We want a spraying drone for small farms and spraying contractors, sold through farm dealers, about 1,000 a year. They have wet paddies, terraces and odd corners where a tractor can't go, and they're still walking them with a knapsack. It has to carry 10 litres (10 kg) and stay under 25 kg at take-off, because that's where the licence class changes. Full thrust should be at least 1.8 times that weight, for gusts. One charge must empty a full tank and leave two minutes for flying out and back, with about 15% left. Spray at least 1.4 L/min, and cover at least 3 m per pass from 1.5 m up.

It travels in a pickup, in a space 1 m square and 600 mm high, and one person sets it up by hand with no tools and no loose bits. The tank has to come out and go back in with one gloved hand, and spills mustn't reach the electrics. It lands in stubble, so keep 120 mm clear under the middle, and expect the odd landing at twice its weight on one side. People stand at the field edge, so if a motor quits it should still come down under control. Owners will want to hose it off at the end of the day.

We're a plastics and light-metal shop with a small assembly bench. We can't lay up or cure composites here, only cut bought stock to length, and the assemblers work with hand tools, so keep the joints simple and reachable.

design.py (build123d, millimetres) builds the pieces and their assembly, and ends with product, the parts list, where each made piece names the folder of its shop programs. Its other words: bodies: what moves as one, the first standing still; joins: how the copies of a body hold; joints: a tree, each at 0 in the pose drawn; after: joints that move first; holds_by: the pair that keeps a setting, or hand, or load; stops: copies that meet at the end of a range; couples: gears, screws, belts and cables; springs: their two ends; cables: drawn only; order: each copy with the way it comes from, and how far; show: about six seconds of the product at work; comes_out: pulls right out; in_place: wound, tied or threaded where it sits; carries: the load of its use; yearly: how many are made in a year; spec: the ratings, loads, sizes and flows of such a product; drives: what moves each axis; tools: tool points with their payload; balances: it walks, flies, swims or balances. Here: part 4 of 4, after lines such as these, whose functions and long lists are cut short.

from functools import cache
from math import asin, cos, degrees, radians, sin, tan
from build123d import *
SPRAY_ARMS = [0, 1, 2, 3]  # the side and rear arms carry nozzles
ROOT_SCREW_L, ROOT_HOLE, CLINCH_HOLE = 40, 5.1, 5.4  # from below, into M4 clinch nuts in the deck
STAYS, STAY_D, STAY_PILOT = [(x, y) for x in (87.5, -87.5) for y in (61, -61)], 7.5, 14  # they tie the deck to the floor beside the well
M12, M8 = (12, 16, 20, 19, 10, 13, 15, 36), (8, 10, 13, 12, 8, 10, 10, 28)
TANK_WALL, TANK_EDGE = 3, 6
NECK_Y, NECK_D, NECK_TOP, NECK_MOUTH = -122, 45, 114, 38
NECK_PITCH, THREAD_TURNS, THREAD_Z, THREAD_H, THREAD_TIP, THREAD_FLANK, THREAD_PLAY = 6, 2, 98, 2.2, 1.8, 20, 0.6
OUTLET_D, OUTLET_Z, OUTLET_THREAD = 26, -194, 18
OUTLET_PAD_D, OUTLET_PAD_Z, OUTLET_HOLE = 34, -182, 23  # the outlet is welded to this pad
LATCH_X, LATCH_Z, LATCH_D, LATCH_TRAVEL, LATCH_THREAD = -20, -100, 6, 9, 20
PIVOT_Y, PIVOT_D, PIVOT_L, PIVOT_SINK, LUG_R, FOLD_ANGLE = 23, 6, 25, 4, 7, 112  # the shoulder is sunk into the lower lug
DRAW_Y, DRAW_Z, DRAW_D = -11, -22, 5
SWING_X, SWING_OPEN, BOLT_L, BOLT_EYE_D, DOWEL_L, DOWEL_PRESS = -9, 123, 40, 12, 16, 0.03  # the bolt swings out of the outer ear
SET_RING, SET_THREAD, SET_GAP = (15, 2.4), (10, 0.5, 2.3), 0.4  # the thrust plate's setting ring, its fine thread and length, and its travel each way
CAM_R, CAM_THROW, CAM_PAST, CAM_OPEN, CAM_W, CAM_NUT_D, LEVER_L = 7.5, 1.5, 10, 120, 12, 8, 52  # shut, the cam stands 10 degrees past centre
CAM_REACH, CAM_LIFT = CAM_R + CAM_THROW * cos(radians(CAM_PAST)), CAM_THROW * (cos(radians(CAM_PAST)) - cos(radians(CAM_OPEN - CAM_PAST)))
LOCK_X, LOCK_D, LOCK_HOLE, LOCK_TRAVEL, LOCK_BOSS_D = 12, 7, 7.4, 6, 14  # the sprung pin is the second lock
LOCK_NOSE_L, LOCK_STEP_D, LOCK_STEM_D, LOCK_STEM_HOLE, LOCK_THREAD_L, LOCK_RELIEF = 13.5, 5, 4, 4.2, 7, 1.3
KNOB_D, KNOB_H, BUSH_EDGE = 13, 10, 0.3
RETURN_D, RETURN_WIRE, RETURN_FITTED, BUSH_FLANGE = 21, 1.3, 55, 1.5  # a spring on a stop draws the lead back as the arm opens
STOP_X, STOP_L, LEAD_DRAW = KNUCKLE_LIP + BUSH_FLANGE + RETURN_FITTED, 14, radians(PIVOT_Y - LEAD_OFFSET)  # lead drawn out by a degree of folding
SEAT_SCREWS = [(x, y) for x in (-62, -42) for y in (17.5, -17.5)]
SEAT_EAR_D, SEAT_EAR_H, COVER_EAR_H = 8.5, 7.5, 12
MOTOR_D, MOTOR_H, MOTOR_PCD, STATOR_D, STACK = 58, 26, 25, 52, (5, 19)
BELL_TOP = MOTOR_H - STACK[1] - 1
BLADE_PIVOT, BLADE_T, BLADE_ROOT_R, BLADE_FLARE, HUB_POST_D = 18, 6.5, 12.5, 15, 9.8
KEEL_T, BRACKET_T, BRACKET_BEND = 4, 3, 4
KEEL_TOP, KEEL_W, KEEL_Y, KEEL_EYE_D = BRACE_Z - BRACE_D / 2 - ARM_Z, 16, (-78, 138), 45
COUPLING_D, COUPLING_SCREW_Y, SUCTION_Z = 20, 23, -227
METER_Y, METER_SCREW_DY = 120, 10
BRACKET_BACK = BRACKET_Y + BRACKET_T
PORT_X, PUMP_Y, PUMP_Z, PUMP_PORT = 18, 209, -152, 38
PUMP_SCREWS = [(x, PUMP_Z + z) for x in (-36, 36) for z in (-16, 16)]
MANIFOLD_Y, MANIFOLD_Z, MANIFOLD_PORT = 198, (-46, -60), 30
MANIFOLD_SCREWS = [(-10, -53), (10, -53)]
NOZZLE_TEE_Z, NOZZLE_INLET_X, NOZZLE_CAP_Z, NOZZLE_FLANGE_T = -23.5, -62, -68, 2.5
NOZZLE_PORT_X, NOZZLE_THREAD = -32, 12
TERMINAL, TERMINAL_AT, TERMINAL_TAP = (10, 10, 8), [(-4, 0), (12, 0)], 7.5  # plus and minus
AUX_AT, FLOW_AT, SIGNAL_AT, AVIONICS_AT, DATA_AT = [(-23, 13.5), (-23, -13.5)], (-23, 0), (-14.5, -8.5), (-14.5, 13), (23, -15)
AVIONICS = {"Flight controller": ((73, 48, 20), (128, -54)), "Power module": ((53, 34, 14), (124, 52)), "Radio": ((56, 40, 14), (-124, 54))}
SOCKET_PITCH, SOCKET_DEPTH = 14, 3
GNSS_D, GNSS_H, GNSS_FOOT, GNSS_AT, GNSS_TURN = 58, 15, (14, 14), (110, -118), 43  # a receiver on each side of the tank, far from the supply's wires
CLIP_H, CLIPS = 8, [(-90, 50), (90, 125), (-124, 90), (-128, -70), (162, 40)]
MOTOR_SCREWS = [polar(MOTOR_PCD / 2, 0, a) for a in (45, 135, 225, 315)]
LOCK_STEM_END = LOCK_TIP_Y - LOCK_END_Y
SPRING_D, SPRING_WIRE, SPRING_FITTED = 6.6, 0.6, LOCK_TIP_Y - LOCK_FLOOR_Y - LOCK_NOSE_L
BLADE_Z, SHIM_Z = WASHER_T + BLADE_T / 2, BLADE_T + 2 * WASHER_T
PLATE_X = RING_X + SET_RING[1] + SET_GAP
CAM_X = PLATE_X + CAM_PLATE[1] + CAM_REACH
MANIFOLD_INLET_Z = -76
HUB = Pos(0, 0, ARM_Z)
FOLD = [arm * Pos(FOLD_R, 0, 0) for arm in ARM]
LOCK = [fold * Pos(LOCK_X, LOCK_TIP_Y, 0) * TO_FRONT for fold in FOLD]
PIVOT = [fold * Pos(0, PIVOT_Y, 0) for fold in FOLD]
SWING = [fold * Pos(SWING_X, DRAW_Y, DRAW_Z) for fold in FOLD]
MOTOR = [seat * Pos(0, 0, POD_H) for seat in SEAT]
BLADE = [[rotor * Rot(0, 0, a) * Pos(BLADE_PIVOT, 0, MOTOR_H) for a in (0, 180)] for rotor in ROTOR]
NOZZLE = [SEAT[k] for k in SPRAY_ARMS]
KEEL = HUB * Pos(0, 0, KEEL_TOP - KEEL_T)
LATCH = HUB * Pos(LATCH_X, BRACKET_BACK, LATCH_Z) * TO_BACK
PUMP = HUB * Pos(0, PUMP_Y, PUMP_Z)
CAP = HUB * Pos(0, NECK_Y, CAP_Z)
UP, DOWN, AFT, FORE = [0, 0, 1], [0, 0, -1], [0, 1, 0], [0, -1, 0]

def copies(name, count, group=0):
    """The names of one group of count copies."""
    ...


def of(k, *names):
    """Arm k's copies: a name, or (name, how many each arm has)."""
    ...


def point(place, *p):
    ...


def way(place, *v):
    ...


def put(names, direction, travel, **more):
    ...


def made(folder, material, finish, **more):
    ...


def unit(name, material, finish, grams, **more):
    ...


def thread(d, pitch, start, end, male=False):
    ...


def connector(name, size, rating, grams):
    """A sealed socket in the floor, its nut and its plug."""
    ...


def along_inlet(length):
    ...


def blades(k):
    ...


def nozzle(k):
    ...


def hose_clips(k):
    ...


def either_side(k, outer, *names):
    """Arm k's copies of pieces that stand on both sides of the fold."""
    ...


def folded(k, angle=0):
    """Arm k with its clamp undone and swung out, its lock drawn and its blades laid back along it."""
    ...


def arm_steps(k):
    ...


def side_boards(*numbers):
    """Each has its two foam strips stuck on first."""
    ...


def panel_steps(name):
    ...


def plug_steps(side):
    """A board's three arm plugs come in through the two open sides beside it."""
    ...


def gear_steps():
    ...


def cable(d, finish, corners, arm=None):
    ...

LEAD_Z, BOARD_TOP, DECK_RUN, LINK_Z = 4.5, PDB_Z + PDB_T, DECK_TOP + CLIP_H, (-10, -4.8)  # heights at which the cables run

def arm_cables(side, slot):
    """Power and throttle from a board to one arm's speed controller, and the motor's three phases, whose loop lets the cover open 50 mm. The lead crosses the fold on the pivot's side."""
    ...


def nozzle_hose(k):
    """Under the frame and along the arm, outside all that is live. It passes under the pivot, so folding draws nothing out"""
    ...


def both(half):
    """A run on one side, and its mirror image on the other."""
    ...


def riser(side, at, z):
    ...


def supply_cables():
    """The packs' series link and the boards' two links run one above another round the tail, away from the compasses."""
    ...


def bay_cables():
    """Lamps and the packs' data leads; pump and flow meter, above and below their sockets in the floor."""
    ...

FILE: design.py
def deck_cables():
    """The avionics' leads, under the canopy."""
    def socket(name, column, row):
        size, (x, y) = AVIONICS[name]
        return [(x + column * SOCKET_PITCH, y + row * (size[1] / 2 - inset), DECK_RUN) for inset in (-12, SOCKET_DEPTH)]

    flat = lambda points, z=DECK_RUN: [(x, y, z) for x, y in points]
    nose = lambda z: both(flat([(-112, -141), (-62, -177)], z))
    tail = lambda grow: both(flat([(-90 - grow, 142), (-60, 177 + grow)]))
    fc, power, (x, y), stem = "Flight controller", "Power module", GNSS_AT, GNSS_FOOT[0] / 2
    return [
        cable(3, "black rubber", [*riser(0, AVIONICS_AT, DECK_RUN), *socket(power, -1, -1)[1:]]),  # the power module's two feeds
        cable(3, "black rubber", [*riser(1, AVIONICS_AT, DECK_RUN), *flat([(-90, 0)]), *tail(0), *flat([(90, 105)]), *socket(power, -1, 1)]),
        cable(3, "black rubber", [*socket(power, 0, -1)[::-1], *socket(fc, 0, 1)]),
        cable(3, "white plastic", [*riser(0, SIGNAL_AT, DECK_RUN), *socket(fc, -1, 1)[1:]]),  # the boards' signals
        cable(3, "white plastic", [*riser(1, SIGNAL_AT, DECK_RUN), *flat([(-128, -10), (-128, -120)]), *nose(DECK_RUN), *flat([(128, -118)]), *socket(fc, 0, -1)]),
        cable(3, "black rubber", [*flat([(x, y + stem)]), *socket(fc, -1, -1)]),  # the satellite receivers
        cable(3, "black rubber", [*flat([(-x, y - stem)], DECK_RUN + 4), *nose(DECK_RUN + 4), *flat([(142, -118)], DECK_RUN + 4), *socket(fc, 1, -1)]),
        cable(3, "black rubber", [*socket("Radio", 0, 1)[::-1], *flat([(-124, 110)]), *tail(6)[1:3], *flat([(162, 70), (162, 0)]), *socket(fc, 1, 1)])]


def pump_hoses():
    return [
        cable(8, "clear", [(0, 26, SUCTION_Z), (0, METER_Y - 28, SUCTION_Z)]),
        cable(8, "clear", [(0, METER_Y + 28, SUCTION_Z), (0, METER_Y + 38, SUCTION_Z), (PORT_X, PUMP_Y, SUCTION_Z), (PORT_X, PUMP_Y, PUMP_Z - PUMP_PORT)]),
        cable(8, "clear", [(PORT_X, y, z) for y, z in ((PUMP_Y, PUMP_Z + PUMP_PORT), (PUMP_Y, PUMP_Z + PUMP_PORT + 7), (MANIFOLD_Y, MANIFOLD_INLET_Z - 7), (MANIFOLD_Y, MANIFOLD_INLET_Z))])]


NYLON, RED, BLACK, ANODISED = "PA6-GF30", "#c4161c plastic", "#262626 plastic", "black anodised"
MOTOR_UNIT = "brushless outrunner motor, stator 52 x 14, 170 KV, 12S, 40 A peak, with three flying leads"
NOZZLE_UNIT = "spray nozzle with anti-drip valve and 100-mesh strainer, flat fan 110-01, 0.4 L/min at 3 bar"
PUMP_UNIT = "brushless motor with opto-isolated driver and diaphragm pump head, 12S to 14S, 44 to 60 V, 60 W, 5 L/min, with a bypass valve that opens at 3.5 bar"
LIGHT_UNIT = "LED work light 12 to 60 V, 3 W, sealed"
LATCH_UNIT = "index plunger M12x1.5, pin 6, travel 9, with rest position"
CAM_UNIT = "adjustable cam lever M5, 52 long, with thrust plate and setting ring, hardened stainless, 2500 N"
# Each screw that stays in metal, and each lock knob, is set with medium thread locker; through bolts have nylon-insert nuts.
SCREWS = {"Side board screw": "TAPPING 2.9x13", "Skirt screw": "TAPPING 2.9x13", "Canopy screw": "TAPPING 2.9x13", "Board screw": "TAPPING 2.9x9.5", "Seat screw": "ISO4762 M3x12",
          "Terminal screw": "ISO7380 M5x8", "Floor screw": "ISO7380 M4x8", "Cradle screw": "ISO7380 M4x12", "Bracket screw": "ISO7380 M4x10", "Pump screw": "ISO7380 M4x8",
          "Blade screw": "ISO7380 M4x18", "Light screw": "TAPPING 2.9x9.5", "Deck screw": "TAPPING 2.9x13", "Eye bolt pin": "ISO2338 5x16",
          "Manifold screw": "ISO7380 M3x8", "Keel screw": "ISO7380 M3x8", "Keel bolt": "ISO7380 M3x25",
          "Limit screw": "ISO7380 M3x5", "Pod screw": "ISO7380 M3x25", "Gear bolt": "ISO7380 M3x30", "Knuckle screw": "ISO4762 M3x10", "Motor screw": "ISO4762 M3x8",
          "Gear nut": "ISO10511 M3", "Keel nut": "ISO10511 M3", "Tank latch nut": "ISO4035 M12x1.5", "Clinch nut": "CLINCH M4", "Deck nut": "CLINCH M4"}
BLACKENED = ("Gear bolt", "Gear nut", "Keel bolt", "Keel nut", "Blade screw", "Side board screw", "Pod screw", "Limit screw")
SIX = range(6)
ON_PADS = [f"{name}-1" for name in AVIONICS] + copies("Satellite receiver", 2)
every = lambda joint, value: {joint.format(k + 1): value for k in SIX}

product = {
    "name": "Six-rotor 10-litre spraying drone",
    "yearly": 1000,
    "balances": True,  # it flies
    "pieces": {
        "Centre frame": made("centre_frame", "PA6-GF30 V0", BLACK),
        "Side board": made("side_board", "PA6-GF30 V0", BLACK),
        "Root clamp": made("root_clamp", "PA6-GF30 V0", BLACK),
        "Deck plate": made("deck_plate", "aluminium 6061-T6", ANODISED),
        "Canopy": made("canopy", "ASA", RED),
        "Canopy skirt": made("canopy_skirt", "ASA", RED),
        "Well gasket": made("well_gasket", "foam", "black rubber"),
        "Board seal": made("board_seal", "foam", "black rubber"),
        "Belly": made("belly", "ASA", RED),
        "Post": made("post", "aluminium 6061-T6", "red anodised"),
        "Battery cradle": made("battery_cradle", NYLON, BLACK),
        "Distribution board": made("distribution_board", "FR4", "black"),
        "Tank": made("tank", "HDPE", "#dcdcdc plastic"),
        "Filler cap": made("filler_cap", "PP", RED),
        "Cap seal": made("cap_seal", "foam", "white plastic"),  # closed-cell polyethylene
        "Inner knuckle": made("inner_knuckle", "aluminium 6061-T6", "black paint"),
        "Outer knuckle": made("outer_knuckle", "aluminium 6061-T6", "black paint"),
        "Pivot bush": made("pivot_bush", "stainless steel 303", "stainless steel"),
        "Lock pin": made("lock_pin", "stainless steel 303", "stainless steel", threads=[thread(3, 0.5, (0, 0, LOCK_STEM_END + LOCK_RELIEF), (0, 0, LOCK_STEM_END + LOCK_THREAD_L), True)]),
        "Lock spring": made("lock_spring", "stainless steel 304", "stainless steel"),
        "Lead spring": made("lead_spring", "stainless steel 304", "stainless steel"),
        "Lock knob": made("lock_knob", "aluminium 6061-T6", "aluminium", threads=[thread(3, 0.5, (0, 0, 0), (0, 0, KNOB_H))]),
        "Motor seat": made("motor_seat", "aluminium A380", "black paint"),
        "Seat cover": made("seat_cover", "aluminium A380", "black paint", threads=[thread(3, 0.5, (x, y, 0), (x, y, COVER_EAR_H)) for x, y in SEAT_SCREWS]),
        "Blade CCW": made("blade_ccw", NYLON, BLACK),
        "Blade CW": made("blade_cw", NYLON, BLACK),
        "Blade bush": made("blade_bush", "stainless steel 303", "stainless steel"),
        "Hub plate": made("hub_plate", "aluminium 6061-T6", ANODISED),
        "Leg socket": made("leg_socket", "aluminium A380", "black paint"),
        "Leg": made("leg", "aluminium 6061-T6", ANODISED),
        "Brace": made("brace", "aluminium 6061-T6", ANODISED),
        "Skid": made("skid", "aluminium 6061-T6", ANODISED),
        "Brace tee left": made("brace_tee_left", NYLON, BLACK),
        "Brace tee right": made("brace_tee_right", NYLON, BLACK),
        "Skid tee half": made("skid_tee_half", NYLON, BLACK),
        "Skid sleeve": made("skid_sleeve", "foam", "black rubber"),
        "Keel": made("keel", "aluminium 5052-H32", ANODISED),
        "Pump bracket": made("pump_bracket", "aluminium 5052-H32", ANODISED),
        "Foam pad": made("foam_pad", "foam", "grey rubber"),
        # The tubes' coat keeps the carbon off the aluminium that clamps it.
        "Stub tube": unit("carbon fibre tube 25 x 22, epoxy-coated, cut to 116.5 and drilled", "carbon fibre", BLACK, 20),
        "Arm tube": unit("carbon fibre tube 25 x 22, epoxy-coated, cut to 297 and drilled", "carbon fibre", BLACK, 51),
        "Motor base": unit(MOTOR_UNIT, "aluminium 6061-T6", ANODISED, 32, threads=[thread(3, 0.5, (x, y, 0), (x, y, 6)) for x, y in MOTOR_SCREWS]),
        "Motor windings": unit(MOTOR_UNIT, "copper on silicon steel", "copper", 172),
        "Motor bearing": unit(MOTOR_UNIT, "bearing steel", "steel", 3),
        "Motor bell": unit(MOTOR_UNIT, "aluminium and steel", ANODISED, 102, threads=[thread(4, 0.7, (x, 0, MOTOR_H), (x, 0, MOTOR_H - BELL_TOP)) for x in (BLADE_PIVOT, -BLADE_PIVOT)]),
        "Speed controller": unit("brushless speed controller 12S, 40 A, 60 A for seconds, field-oriented, opto-isolated input, potted on an aluminium base, with three-pole socket", "potted circuit", "dark grey paint", 40),
        "Phase plug": unit("keyed three-pole cable plug, 40 A", "nylon and brass", "yellow plastic", 3),
        "Battery": unit("lithium polymer battery pack 6S 22.2 V, 11 Ah, 25 C, cased, with handle, 150 A slow fuse, thermistor, and a protection monitor that reports cells and current by isolated CAN", "cased cells", BLACK, 1375),
        "Battery socket": unit("anti-spark blade battery socket, shrouded, floating, 150 A, 250 A for seconds, with 8 AWG tails, four signal pins and their lead", "nylon and brass", BLACK, 34),
        "Battery strap": unit("polyester webbing strap, 10 mm, with cam buckle, 500 N", "fabric", "#a8231e plastic", 10, flexible=True),
        "Arm socket": unit("XT60PW board socket, 60 A", "nylon and brass", "yellow plastic", 4),
        "Arm plug": unit("XT60 cable plug, 60 A", "nylon and brass", "yellow plastic", 4),
        "Terminal": unit("press-fit power terminal M5, 16 pins, 160 A", "brass, tinned", "tin", 6, threads=[thread(5, 0.8, (0, 0, TERMINAL[2]), (0, 0, TERMINAL[2] - TERMINAL_TAP))]),
        "Terminal cover": unit("insulating cover for an M5 terminal, silicone", "silicone", "black rubber", 1.2),
        **connector("Pump", M12, "four-pole, 250 V 4 A", (18, 3, 12)),
        **connector("Meter", M8, "three-pole, 60 V 3 A", (7, 1.5, 6)),
        "Link lug": unit("crimp ring lug 6 mm2, M5, sleeved", "copper, tinned", "tin", 2),
        "Battery lug": unit("crimp ring lug 10 mm2, M5, sleeved", "copper, tinned", "tin", 3),
        "Flight controller": unit("agricultural flight controller with inertial unit, barometer and two CAN ports, 5 V", "cased circuit", "dark grey paint", 87),
        "Power module": unit("redundant power module, two isolated regulators 12S to 5 V 3 A, each with its own input, their outputs diode-ORed", "cased circuit", "dark grey paint", 52),
        "Radio": unit("2.4 GHz control and telemetry receiver, 5 V", "cased circuit", BLACK, 24),
        "Satellite receiver": unit("GNSS receiver with compass, 5 V, on its foot", "cased circuit", "white plastic", 50),
        "Work light": unit(LIGHT_UNIT, "aluminium", "black paint", 16),
        "Work light lens": unit(LIGHT_UNIT, "PC", "clear", 0.2),
        "Pump body": unit(PUMP_UNIT, "nylon and aluminium", BLACK, 308, threads=[thread(4, 0.7, (x, BRACKET_BACK - PUMP_Y, z - PUMP_Z), (x, BRACKET_BACK - PUMP_Y + 7.5, z - PUMP_Z)) for x, z in PUMP_SCREWS]),
        "Pump rotor": unit(PUMP_UNIT, "steel", "steel", 80),
        "Flow meter": unit("turbine flow meter 0.3 to 6 L/min, 5 V, 8 mm push-in", "acetal", BLACK, 24, threads=[thread(3, 0.5, (0, y, 0), (0, y, -6)) for y in (METER_SCREW_DY, -METER_SCREW_DY)]),
        "Manifold": unit("push-in manifold, 8 mm in, four 6 mm out", "PBT", BLACK, 38, threads=[thread(3, 0.5, (x, BRACKET_BACK - MANIFOLD_Y, z), (x, BRACKET_BACK - MANIFOLD_Y + 8, z)) for x, z in MANIFOLD_SCREWS]),
        "Tank outlet": unit("spin-weld tank fitting, M18x1.5", "HDPE", "#dcdcdc plastic", 4, threads=[thread(OUTLET_THREAD, 1.5, (0, 0, 0), (0, 0, OUTLET_PAD_Z - OUTLET_Z + TANK_WALL))]),
        "Tank coupling": unit("self-closing coupling with recessed valve, seal and 50-mesh strainer, M18x1.5", "PP", "white plastic", 12, threads=[thread(OUTLET_THREAD, 1.5, (0, 0, 0), (0, 0, 12), True)]),
        "Coupling socket": unit("floating coupling half, flanged, with probe and 8 mm push-in elbow", "PP", BLACK, 18, threads=[thread(3, 0.5, (0, y, 0), (0, y, -5)) for y in (COUPLING_SCREW_Y, -COUPLING_SCREW_Y)]),
        "Nozzle body": unit(NOZZLE_UNIT, "PP", BLACK, 18, threads=[thread(12, 1.5, (0, 0, NOZZLE_CAP_Z + 2), (0, 0, NOZZLE_CAP_Z - NOZZLE_THREAD), True), thread(6, 1, *along_inlet(7))]),
        "Nozzle inlet": unit(NOZZLE_UNIT, "brass", "brass", 11, threads=[thread(6, 1, *along_inlet(5), True)]),
        "Nozzle strainer": unit(NOZZLE_UNIT, "PP", "#1e8c28 plastic", 0.4),
        "Nozzle cap": unit(NOZZLE_UNIT, "acetal", "#1e8c28 plastic", 5, threads=[thread(12, 1.5, (0, 0, 0), (0, 0, -NOZZLE_THREAD - 2))]),
        "Nozzle tip": unit(NOZZLE_UNIT, "acetal", "#f0b414 plastic", 1),
        "Tank latch body": unit(LATCH_UNIT, "stainless steel", "stainless steel", 16, threads=[thread(12, 1.5, (0, 0, -1), (0, 0, -LATCH_THREAD), True)]),
        "Tank latch pin": unit(LATCH_UNIT, "stainless pin with a PA6 knob", "black", 16),
        "Root screw": unit("flanged button head screw M4 x 40, ISO 7380-2, stainless", "stainless steel", "black", 3.9, threads=[thread(4, 0.7, (0, 0, 0), (0, 0, -ROOT_SCREW_L), True)]),
        "Pivot screw": unit("shoulder screw 6 x 25, M5, ISO 7379, stainless", "stainless steel", "stainless steel", 9.3, threads=[thread(5, 0.8, (0, 0, -2.4), (0, 0, -9.5), True)]),
        "Pivot shim": unit("shim ring 6 x 12 x 0.5, DIN 988, stainless", "stainless steel", "stainless steel", 0.3),
        "Pivot spring": unit("disc spring stack, 2 x 2 of DIN 2093 A 12.5 x 6.2 x 0.7, stainless, 1200 N", "stainless spring steel", "stainless steel", 2),
        "Eye bolt": unit("eye bolt M5 x 40, DIN 444 B, stainless", "stainless steel", "black", 9.5, threads=[thread(DRAW_D, 0.8, (BOLT_L - 16, 0, 0), (BOLT_L, 0, 0), True)]),
        "Clamp washer": unit("large washer 5.3 x 15 x 1, ISO 7093, stainless", "stainless steel", "black", 1.2),
        "Clamp spring": unit("disc spring stack, 2 x 3 of 12 x 5.2 x 0.6, stainless, 1400 N", "stainless spring steel", "stainless steel", 2.6),
        "Cam ring": unit(CAM_UNIT, "stainless steel", "black", 1.8, threads=[thread(*SET_THREAD[:2], (0, 0, 0), (0, 0, SET_RING[1]))]),
        "Cam plate": unit(CAM_UNIT, "stainless steel", "black", 2.3, threads=[thread(*SET_THREAD[:2], (0, 0, 0), (0, 0, -SET_THREAD[2]), True)]),
        "Cam nut": unit(CAM_UNIT, "stainless steel", "black", 3.5, threads=[thread(DRAW_D, 0.8, (-CAM_NUT_D / 2, 0, 0), (CAM_NUT_D / 2, 0, 0))]),
        "Cam lever": unit(CAM_UNIT, "stainless steel", "black", 24),
        "Blade shim": unit("shim ring 10 x 20 x 0.3, stainless", "stainless steel", "stainless steel", 0.5),
        "Blade spring": unit("disc spring DIN 2093 C 20 x 10.2 x 0.5, stainless, 190 N", "stainless spring steel", "stainless steel", 0.9),
        "Friction washer": unit("plastic washer 10.2 x 20 x 0.5, PTFE", "PTFE", BLACK, 0.3),
        "Grommet": unit("split rubber grommet for a 12 mm hole, 12 x 6.5, 3 mm panel", "rubber", "black rubber", 1, flexible=True),
        "Small grommet": unit("split rubber grommet for a 10 mm hole, 10 x 2.5, 3 mm panel", "rubber", "black rubber", 0.8, flexible=True),
        "Lead bung": unit("split cable bung for a 22 mm bore and a 7 mm cable, EPDM", "rubber EPDM", "black rubber", 6),
        "Lead tie": unit("cable tie 3.6 x 140, nylon, 180 N", "PA66", BLACK, 0.7, flexible=True),
        "Lead stop": unit("clamp-on stop for a 7 mm cable, 21.5 across", "acetal", BLACK, 3.5),
        "Hose clip": unit("snap clip for 25 mm tube and 6 mm hose", "PA6", BLACK, 1.2, flexible=True),
        "Hose stand-off": unit("stand-off snap clip for 25 mm tube and 6 mm hose", "PA6", BLACK, 1.6, flexible=True),
        "P-clip": unit("nylon P-clip 6 mm, 8 wide, M3", "PA6", BLACK, 0.5),
        "Fold bush": unit("rubber cable bush for a 21 mm hole", "rubber", "black rubber", 0.4),
        "Phase grommet": unit("split oval rubber grommet 22 x 10", "rubber", "black rubber", 0.4),
        "Vent valve": unit("two-way duckbill and umbrella valve, 15 mbar, snap-in for a 4 mm hole, FKM", "rubber FKM", "red rubber", 0.2),
        "Cap cord": unit("braided polypropylene cord 2 mm, 450 long", "fabric", "white plastic", 0.8, flexible=True),
        "Skid plug": unit("finned tube plug for 18 mm tube", "HDPE", BLACK, 1.5),
        "Cable clip": unit("self-adhesive cable clip, 3 mm", "PA6", "white plastic", 0.4),
        **{name: {"bought": size, "material": "stainless steel 304", "finish": "black" if name in BLACKENED else "stainless steel"} for name, size in SCREWS.items()},
    },
    "bodies": {
        "frame": ["Centre frame-1"],
        "tank": ["Tank-1", "Tank outlet-1", "Tank coupling-1"],
        "cap": ["Filler cap-1", "Cap seal-1", "Vent valve-1", "Cap cord-1"],
        "tank latch": ["Tank latch pin-1"],
        "pump rotor": ["Pump rotor-1"],
        **{f"lock {k + 1}": of(k, "Lock pin", "Lock knob") for k in SIX},
        **{f"bolt {k + 1}": of(k, "Eye bolt", "Cam nut") for k in SIX},
        **{f"plate {k + 1}": of(k, "Cam plate", "Cam ring", "Clamp spring", "Clamp washer") for k in SIX},
        **{f"clamp {k + 1}": of(k, "Cam lever") for k in SIX},
        **{f"lead {k + 1}": of(k, "Lead stop") for k in SIX},
        **{f"arm {k + 1}": [*nozzle(k), *hose_clips(k), *either_side(k, 1, "Knuckle screw", "Limit screw", "Fold bush", "Lead bung"),
                            *of(k, "Arm tube", "Outer knuckle", "Motor seat", "Seat cover", ("Seat screw", 4), ("Pod screw", 2), "Speed controller", "Phase plug", "Phase grommet", "Lead spring",
                                "Motor base", "Motor windings", ("Motor bearing", 2), ("Motor screw", 4))] for k in SIX},
        **{f"rotor {k + 1}": of(k, "Motor bell", "Hub plate", ("Blade bush", 2), ("Friction washer", 4), ("Blade shim", 2), ("Blade spring", 2), ("Blade screw", 2)) for k in SIX},
        **{f"blade {k + 1}{j}": [name] for k in SIX for j, name in zip("ab", blades(k))},
    },
    "joins": [
        *[[c, "Deck plate-1", "press"] for c in copies("Deck nut", 24)],
        *[[c, "Centre frame-1", "snap"] for c in copies("Grommet", 2) + copies("Small grommet", 2)],
        *[[c, "Pump bracket-1", "press"] for c in copies("Clinch nut", 2)],
        *[[f"Stub tube-{k + 1}", c, "clamp"] for k in SIX for c in of(k, "Root clamp", "Inner knuckle")],
        *[[f"Arm tube-{k + 1}", c, "clamp"] for k in SIX for c in of(k, "Outer knuckle", "Motor seat") + hose_clips(k)],
        *[[*of(k, "Stub tube", "Hose stand-off"), "clamp"] for k in SPRAY_ARMS],
        *[[*pair, "press"] for k in SIX for pair in zip(of(k, ("Lead bung", 2)), of(k, "Stub tube", "Arm tube"))],
        *[[*of(k, "Speed controller", "Seat cover"), "glue"] for k in SIX],  # heat-conducting silicone
        *[[c, f"Distribution board-{i + 1}", how] for i in (0, 1) for name, count, how in (("Arm socket", 3, "solder"), ("Terminal", 2, "press")) for c in copies(name, count, i)],
        *[[*of(k, *pair), "press"] for k in SIX for pair in (("Arm plug", "Arm socket"), ("Phase plug", "Speed controller"))],  # held by their sprung contacts, and pulled by hand
        *[[*of(k, "Eye bolt pin", "Inner knuckle"), "press"] for k in SIX],
        *[[*of(i, "Terminal cover", "Terminal"), "press"] for i in range(4)],
        *[[c, f"Side board-{i + 1}", "glue"] for i in SIX for c in copies("Board seal", 2, i)],
        *[[f"Foam pad-{i + 1}", c, "glue"] for i, name in enumerate(ON_PADS) for c in ("Deck plate-1", name)],
        *[[c, "Deck plate-1", "glue"] for c in ["Well gasket-1", *copies("Cable clip", len(CLIPS))]],
        *[[*pair, "glue"] for k in SIX for pair in zip(of(k, ("Fold bush", 2), "Phase grommet"), of(k, "Inner knuckle", "Outer knuckle", "Motor seat"))],
        *[[c, f"Skid-{j + 1}", "press"] for j in (0, 1) for c in copies("Skid sleeve", 2, j) + copies("Skid plug", 2, j)],  # the plugs' fins are drawn bent to the bore
        ["Vent valve-1", "Filler cap-1", "snap"],
        ["Cap cord-1", "Filler cap-1", "snap"],  # the noose is too small to slip over the ribs
        ["Tank outlet-1", "Tank-1", "weld"],
        *[[f"Battery strap-{i}", f"Battery cradle-{i}", "glue"] for i in (1, 2)],  # stuck to the back wall only so that it stays with the cradle; the closed loop bears the load
    ],
    "joints": [
        *[{"name": f"lock {k + 1}", "type": "slide", "on": "frame", "moves": f"lock {k + 1}", "at": point(LOCK[k], 0, 0, LOCK_NOSE_L), "axis": way(LOCK[k], 0, 0, 1), "range": [0, LOCK_TRAVEL]} for k in SIX],
        *[{"name": f"bolt {k + 1}", "type": "hinge", "on": "frame", "moves": f"bolt {k + 1}", "at": point(SWING[k], 0, 0, 0), "axis": DOWN, "range": [0, SWING_OPEN],
           "after": {f"clamp {k + 1}": CAM_OPEN, f"plate {k + 1}": CAM_LIFT}, "holds_by": "hand"} for k in SIX],
        *[{"name": f"clamp {k + 1}", "type": "hinge", "on": f"bolt {k + 1}", "moves": f"clamp {k + 1}", "at": point(SWING[k], CAM_X, 0, 0), "axis": DOWN, "range": [0, CAM_OPEN],
           "holds_by": of(k, "Cam plate", "Cam lever")} for k in SIX],
        *[{"name": f"plate {k + 1}", "type": "slide", "on": f"bolt {k + 1}", "moves": f"plate {k + 1}", "at": point(SWING[k], PLATE_X, 0, 0), "axis": way(SWING[k], 1, 0, 0), "range": [0, CAM_LIFT],
           "after": {f"clamp {k + 1}": CAM_OPEN}} for k in SIX],
        *[{"name": f"fold {k + 1}", "type": "hinge", "on": "frame", "moves": f"arm {k + 1}", "at": point(PIVOT[k], 0, 0, 0), "axis": UP, "range": [0, FOLD_ANGLE],
           "after": folded(k + 1, 90) | folded(k), "holds_by": of(k, "Pivot bush", "Outer knuckle")} for k in SIX],  # clamped and pinned when open, held by friction when folded
        *[{"name": f"lead {k + 1}", "type": "slide", "on": f"arm {k + 1}", "moves": f"lead {k + 1}", "at": point(FOLD[k], STOP_X + 3, 0, 0), "axis": way(FOLD[k], -1, 0, 0),
           "range": [0, LEAD_DRAW * FOLD_ANGLE]} for k in SIX],
        *[{"name": f"rotor {k + 1}", "type": "hinge", "on": f"arm {k + 1}", "moves": f"rotor {k + 1}", "at": point(MOTOR[k], 0, 0, 10), "axis": UP} for k in SIX],
        *[{"name": f"blade {k + 1}{j}", "type": "hinge", "on": f"rotor {k + 1}", "moves": f"blade {k + 1}{j}", "at": point(BLADE[k][i], 0, 0, BLADE_Z), "axis": UP, "range": [-90, 90],
           "holds_by": [f"Friction washer-{4 * k + 2 * i + 2}", blades(k)[i]]} for k in SIX for i, j in enumerate("ab")],
        {"name": "tank latch", "type": "slide", "on": "frame", "moves": "tank latch", "at": point(LATCH, 0, 0, 0), "axis": AFT, "range": [0, LATCH_TRAVEL]},
        {"name": "tank", "type": "slide", "on": "frame", "moves": "tank", "at": point(HUB, 0, 0, 0), "axis": UP, "range": [0, 310], "comes_out": True, "after": {"tank latch": LATCH_TRAVEL},
         "holds_by": ["Tank latch pin-1", "Tank-1"]},
        {"name": "cap", "type": "screw", "on": "tank", "moves": "cap", "at": point(CAP, 0, 0, -10), "axis": UP, "pitch": NECK_PITCH, "range": [0, 1260], "comes_out": True},
        {"name": "pump", "type": "hinge", "on": "frame", "moves": "pump rotor", "at": point(PUMP, -31, 0, 0), "axis": [1, 0, 0]},
    ],
    # Folding pulls the lead, and with it its stop, against the spring.
    "couples": [{"follows": f"lead {k + 1}", "drive": f"fold {k + 1}", "ratio": LEAD_DRAW, "cable": True} for k in SIX],
    "stops": [
        *[{"joint": f"fold {k + 1}", "at": at, "between": of(k, "Outer knuckle", "Inner knuckle")} for k in SIX for at in (0, FOLD_ANGLE)],
        *[{"joint": f"lock {k + 1}", "at": at, "between": of(k, name, "Inner knuckle")} for k in SIX for at, name in ((0, "Lock knob"), (LOCK_TRAVEL, "Lock pin"))],
        *[{"joint": f"{joint} {k + 1}", "at": at, "between": of(k, *pair)} for k in SIX for joint, at, pair in (
            ("bolt", 0, ("Eye bolt", "Outer knuckle")), ("bolt", SWING_OPEN, ("Eye bolt", "Inner knuckle")), ("clamp", 0, ("Cam lever", "Cam plate")), ("clamp", CAM_OPEN, ("Cam lever", "Eye bolt")),
            ("plate", 0, ("Clamp washer", "Outer knuckle")), ("plate", CAM_LIFT, ("Cam plate", "Cam lever")))],
        *[{"joint": f"blade {k + 1}{j}", "at": at, "between": [name, f"Motor bell-{k + 1}"]} for k in SIX for j, name in zip("ab", blades(k)) for at in (-90, 90)],
        {"joint": "tank", "at": 0, "between": ["Tank-1", "Centre frame-1"]},
    ],
    "springs": [
        *[{"copy": f"Lock spring-{k + 1}", "from": [f"lock {k + 1}", point(LOCK[k], 0, 0, LOCK_NOSE_L)], "to": ["frame", point(LOCK[k], 0, 0, LOCK_NOSE_L + SPRING_FITTED)]} for k in SIX],
        *[{"copy": f"Lead spring-{k + 1}", "from": [f"arm {k + 1}", point(FOLD[k], STOP_X - RETURN_FITTED, 0, 0)], "to": [f"lead {k + 1}", point(FOLD[k], STOP_X, 0, 0)]} for k in SIX],
    ],
    "drives": [
        *[{"joint": f"rotor {k + 1}", "by": of(k, "Motor windings", "Motor bell"), "rated": 1.0, "peak": 2.1, "speed": 36000} for k in SIX],  # 0.056 N m/A; 39 N at 4,150 rpm, 82 N at 6,000
        {"joint": "pump", "by": ["Pump body-1", "Pump rotor-1"], "rated": 0.15, "peak": 0.3, "speed": 18000},
    ],
    "tools": [{"on": "Tank-1", "at": point(HUB, 0, 0, -40), "payload_kg": 10}],
    "carries": [{"on": ["Tank-1"], "newtons": 100}],
    # Rails and what they feed:
    #   44.4 V: two 6S 11 Ah packs in series, 8 AWG throughout: the right one's plus to the right board, the left one's minus to the left board, and a link between the sockets.
    #           70 A in loaded hover, 225 A for seconds at full thrust. Drawing either pack opens the circuit, and is the hard isolation.
    #           Two 10 AWG links join the boards' M5 terminals, and carry half of that each.
    #   Rotors: a 50 A fuse, an XT60 and a braided lead (2 x 14 AWG, throttle pair) to each speed controller, 12 A in hover and 37 A at most; three phases through the motor's plug. No brakes, no encoders; capped at 6,000 rpm.
    #   44.4 V behind a 3 A fuse for each outlet: two work lights (0.07 A), the pump with its own driver (1.4 A), and the power module (0.3 A), of whose two regulators each board feeds one.
    #   5 V, 3 A, isolated from the packs: flight controller, and through it radio, both satellite receivers and, behind a 0.1 A fuse on each board, the flow meter and the packs' CAN ports.
    #           Its ground meets the packs' minus only through 1 megohm on each board, and speed controllers and pump have opto inputs, so no motor current can return through it.
    #   Signals: a harness from each board to the flight controller carries three throttles, pump command, flow pulses and one pack's CAN bus.
    #           Each pack reports its cells, current and heat. The controller won't arm on packs that differ by 0.5 V, and lands on the weaker one's reserve; in flight a pack warns, and never switches off.
    #           The transmitter's motor stop acts through radio and flight controller.
    # Liquid: tank, 50-mesh strainer, coupling, flow meter, pump with its 3.5 bar bypass, manifold, and a 6 x 4 polyurethane hose along each of four arms to a 100-mesh strainer and the tip.
    "cables": [*[c for side in (0, 1) for slot in range(3) for c in arm_cables(side, slot)], *[nozzle_hose(k) for k in SPRAY_ARMS], *supply_cables(), *bay_cables(), *deck_cables(), *pump_hoses()],
    "order": [
        {"put": ["Centre frame-1"]},
        *panel_steps("Pump"), *panel_steps("Meter"),
        put(copies("Leg socket", 4) + copies("Post", 8), DOWN, 20), put(copies("Floor screw", 16), UP, 45),
        *[put(of(i, "Work light", "Work light lens"), DOWN, 20) for i in (0, 1)], put(copies("Light screw", 4), DOWN, 25),
        *side_boards(1, 4), put(copies("Side board screw", 2, 1) + copies("Side board screw", 2, 4), DOWN, 25),
        put("Belly-1", DOWN, 80),

        *[step for i in (0, 1) for step in ({"group": f"bay {i + 1}", "steps": [{"put": of(i, "Battery cradle")}, put(of(i, "Battery socket"), UP, 35)]}, put(f"@bay {i + 1}", DOWN, 40))],
        put(copies("Cradle screw", 8), DOWN, 100), put(copies("Grommet", 2) + copies("Small grommet", 2), UP, 40),
        {"group": "pump", "steps": [
            {"put": ["Pump bracket-1"]}, put(copies("Clinch nut", 2), DOWN, 10),
            put(["Pump body-1", "Pump rotor-1"], AFT, 30), put("Manifold-1", AFT, 30), put(copies("Pump screw", 4) + copies("Manifold screw", 2), FORE, 20),
            put(["Tank latch body-1", "Tank latch pin-1"], AFT, 40), put("Tank latch nut-1", FORE, 30)]},
        put("@pump", AFT, 60), put(copies("Bracket screw", 2), UP, 45),
        *gear_steps(),
        {"group": "keel", "steps": [{"put": ["Keel-1"]}, put(["Coupling socket-1", "Flow meter-1"], DOWN, 25), put(copies("Keel screw", 4), UP, 15)]},
        put("@keel", DOWN, 40), put(copies("Keel bolt", 2), UP, 40), put(copies("Keel nut", 2), DOWN, 15), put(["Pump plug-1", "Meter plug-1"], DOWN, 15),
        *[step for i in (0, 1) for step in (
            {"group": f"board {i + 1}", "steps": [{"put": of(i, "Distribution board")}, put(of(i, ("Terminal", 2), ("Arm socket", 3)), UP, 15)]},
            put(f"@board {i + 1}", UP, 40), put(of(i, ("Board screw", 4)), UP, 40))],
        put(copies("Link lug", 4), UP, 20), put(copies("Battery lug", 2), UP, 20), put(copies("Terminal screw", 4), UP, 30), put(copies("Terminal cover", 4), UP, 20),
        put(copies("Stub tube", 6), UP, 30), put(copies("Root clamp", 6), UP, 30),
        {"group": "deck", "steps": [{"put": ["Deck plate-1"]}, put(copies("Deck nut", 24), UP, 10)]},
        put("@deck", UP, 40), put(copies("Root screw", 24), DOWN, 45), put(copies("Deck screw", len(STAYS)), UP, 25),
        *[step for k in SIX for step in arm_steps(k)],
        *[step for side in (0, 1) for step in plug_steps(side)],
        *side_boards(0, 2, 3, 5), put(copies("P-clip", 2), DOWN, 15), put([c for i in (0, 2, 3, 5) for c in copies("Side board screw", 2, i)], DOWN, 25),
        put("Canopy skirt-1", UP, 40), put(copies("Skirt screw", 12), UP, 30), put(["Well gasket-1", *copies("Foam pad", len(ON_PADS)), *copies("Cable clip", len(CLIPS))], UP, 30),
        put(ON_PADS, UP, 30), put("Canopy-1", UP, 60), put(copies("Canopy screw", 4), DOWN, 60),
        {"group": "cap", "steps": [{"put": ["Filler cap-1"]}, put("Cap seal-1", DOWN, 35), put("Vent valve-1", UP, 15)]},
        {"group": "tank", "steps": [{"put": ["Tank-1"]}, put("Tank outlet-1", DOWN, 15), put("Tank coupling-1", DOWN, 75), put("@cap", UP, 35, lead=NECK_PITCH, at=point(CAP, 0, 0, 0))]},
        put("@tank", UP, 320, aside={"Tank latch pin-1": [0, LATCH_TRAVEL, 0]}),
        {"put": ["Cap cord-1"], "in_place": "tied"},
        put(copies("Battery", 2), FORE, 240), {"put": copies("Battery strap", 2), "in_place": "tied"},
        put(copies("Blade bush", 12), UP, 15), put(copies("Friction washer", 24)[0::2], UP, 15), put([c for k in SIX for c in blades(k)], UP, 20),
        put(copies("Friction washer", 24)[1::2], UP, 15), put(copies("Blade shim", 12), UP, 15), put(copies("Blade spring", 12), UP, 15),
        put(copies("Hub plate", 6), UP, 15), put(copies("Blade screw", 12), UP, 25),
    ],
    "show": [
        {"move": {j: v for k in SIX for j, v in folded(k).items() if not j.startswith(("plate", "bolt"))} | {"tank latch": LATCH_TRAVEL}, "seconds": 0.5},
        {"move": every("plate {}", CAM_LIFT), "seconds": 0.1},
        {"move": every("bolt {}", SWING_OPEN), "seconds": 0.3},
        {"move": every("fold {}", FOLD_ANGLE) | {"tank": 200}, "seconds": 1.1},
        {"move": every("fold {}", 0) | {"tank": 0}, "seconds": 1.1},
        {"move": every("bolt {}", 0), "seconds": 0.3},
        {"move": every("plate {}", 0), "seconds": 0.1},
        {"move": every("clamp {}", 0) | every("lock {}", 0) | every("blade {}a", 0) | every("blade {}b", 0) | {"tank latch": 0}, "seconds": 0.5},
        {"light": True, "seconds": 0.3},
        {"move": {f"rotor {k + 1}": 1800 * (-1) ** k for k in SIX} | {"pump": 1080}, "seconds": 2.5, "steady": True},
    ],
    "spec": {
        "grams": 13500,  # with batteries, tank empty
        "size": [None, None, 540],
        "volts": 44.4,
        "flows": [{"of": "water", "bar": 0.1, "in": point(HUB, 0, NECK_Y, NECK_TOP - 10), "out": point(KEEL, 0, 24, SUCTION_Z - KEEL_TOP + KEEL_T), "bore": 5},
                  {"of": "water", "bar": 3.5, "in": point(NOZZLE[0], NOZZLE_INLET_X + 2, 0, NOZZLE_TEE_Z), "out": point(NOZZLE[0], 0, 0, NOZZLE_CAP_Z - NOZZLE_THREAD - 11), "bore": 2.5}],
        "loads": [{"on": f"Motor seat-{k + 1}", "newtons": 82, "way": UP, "at": point(MOTOR[k], 0, 0, 0)} for k in (0, 1)],  # full thrust
    },
}
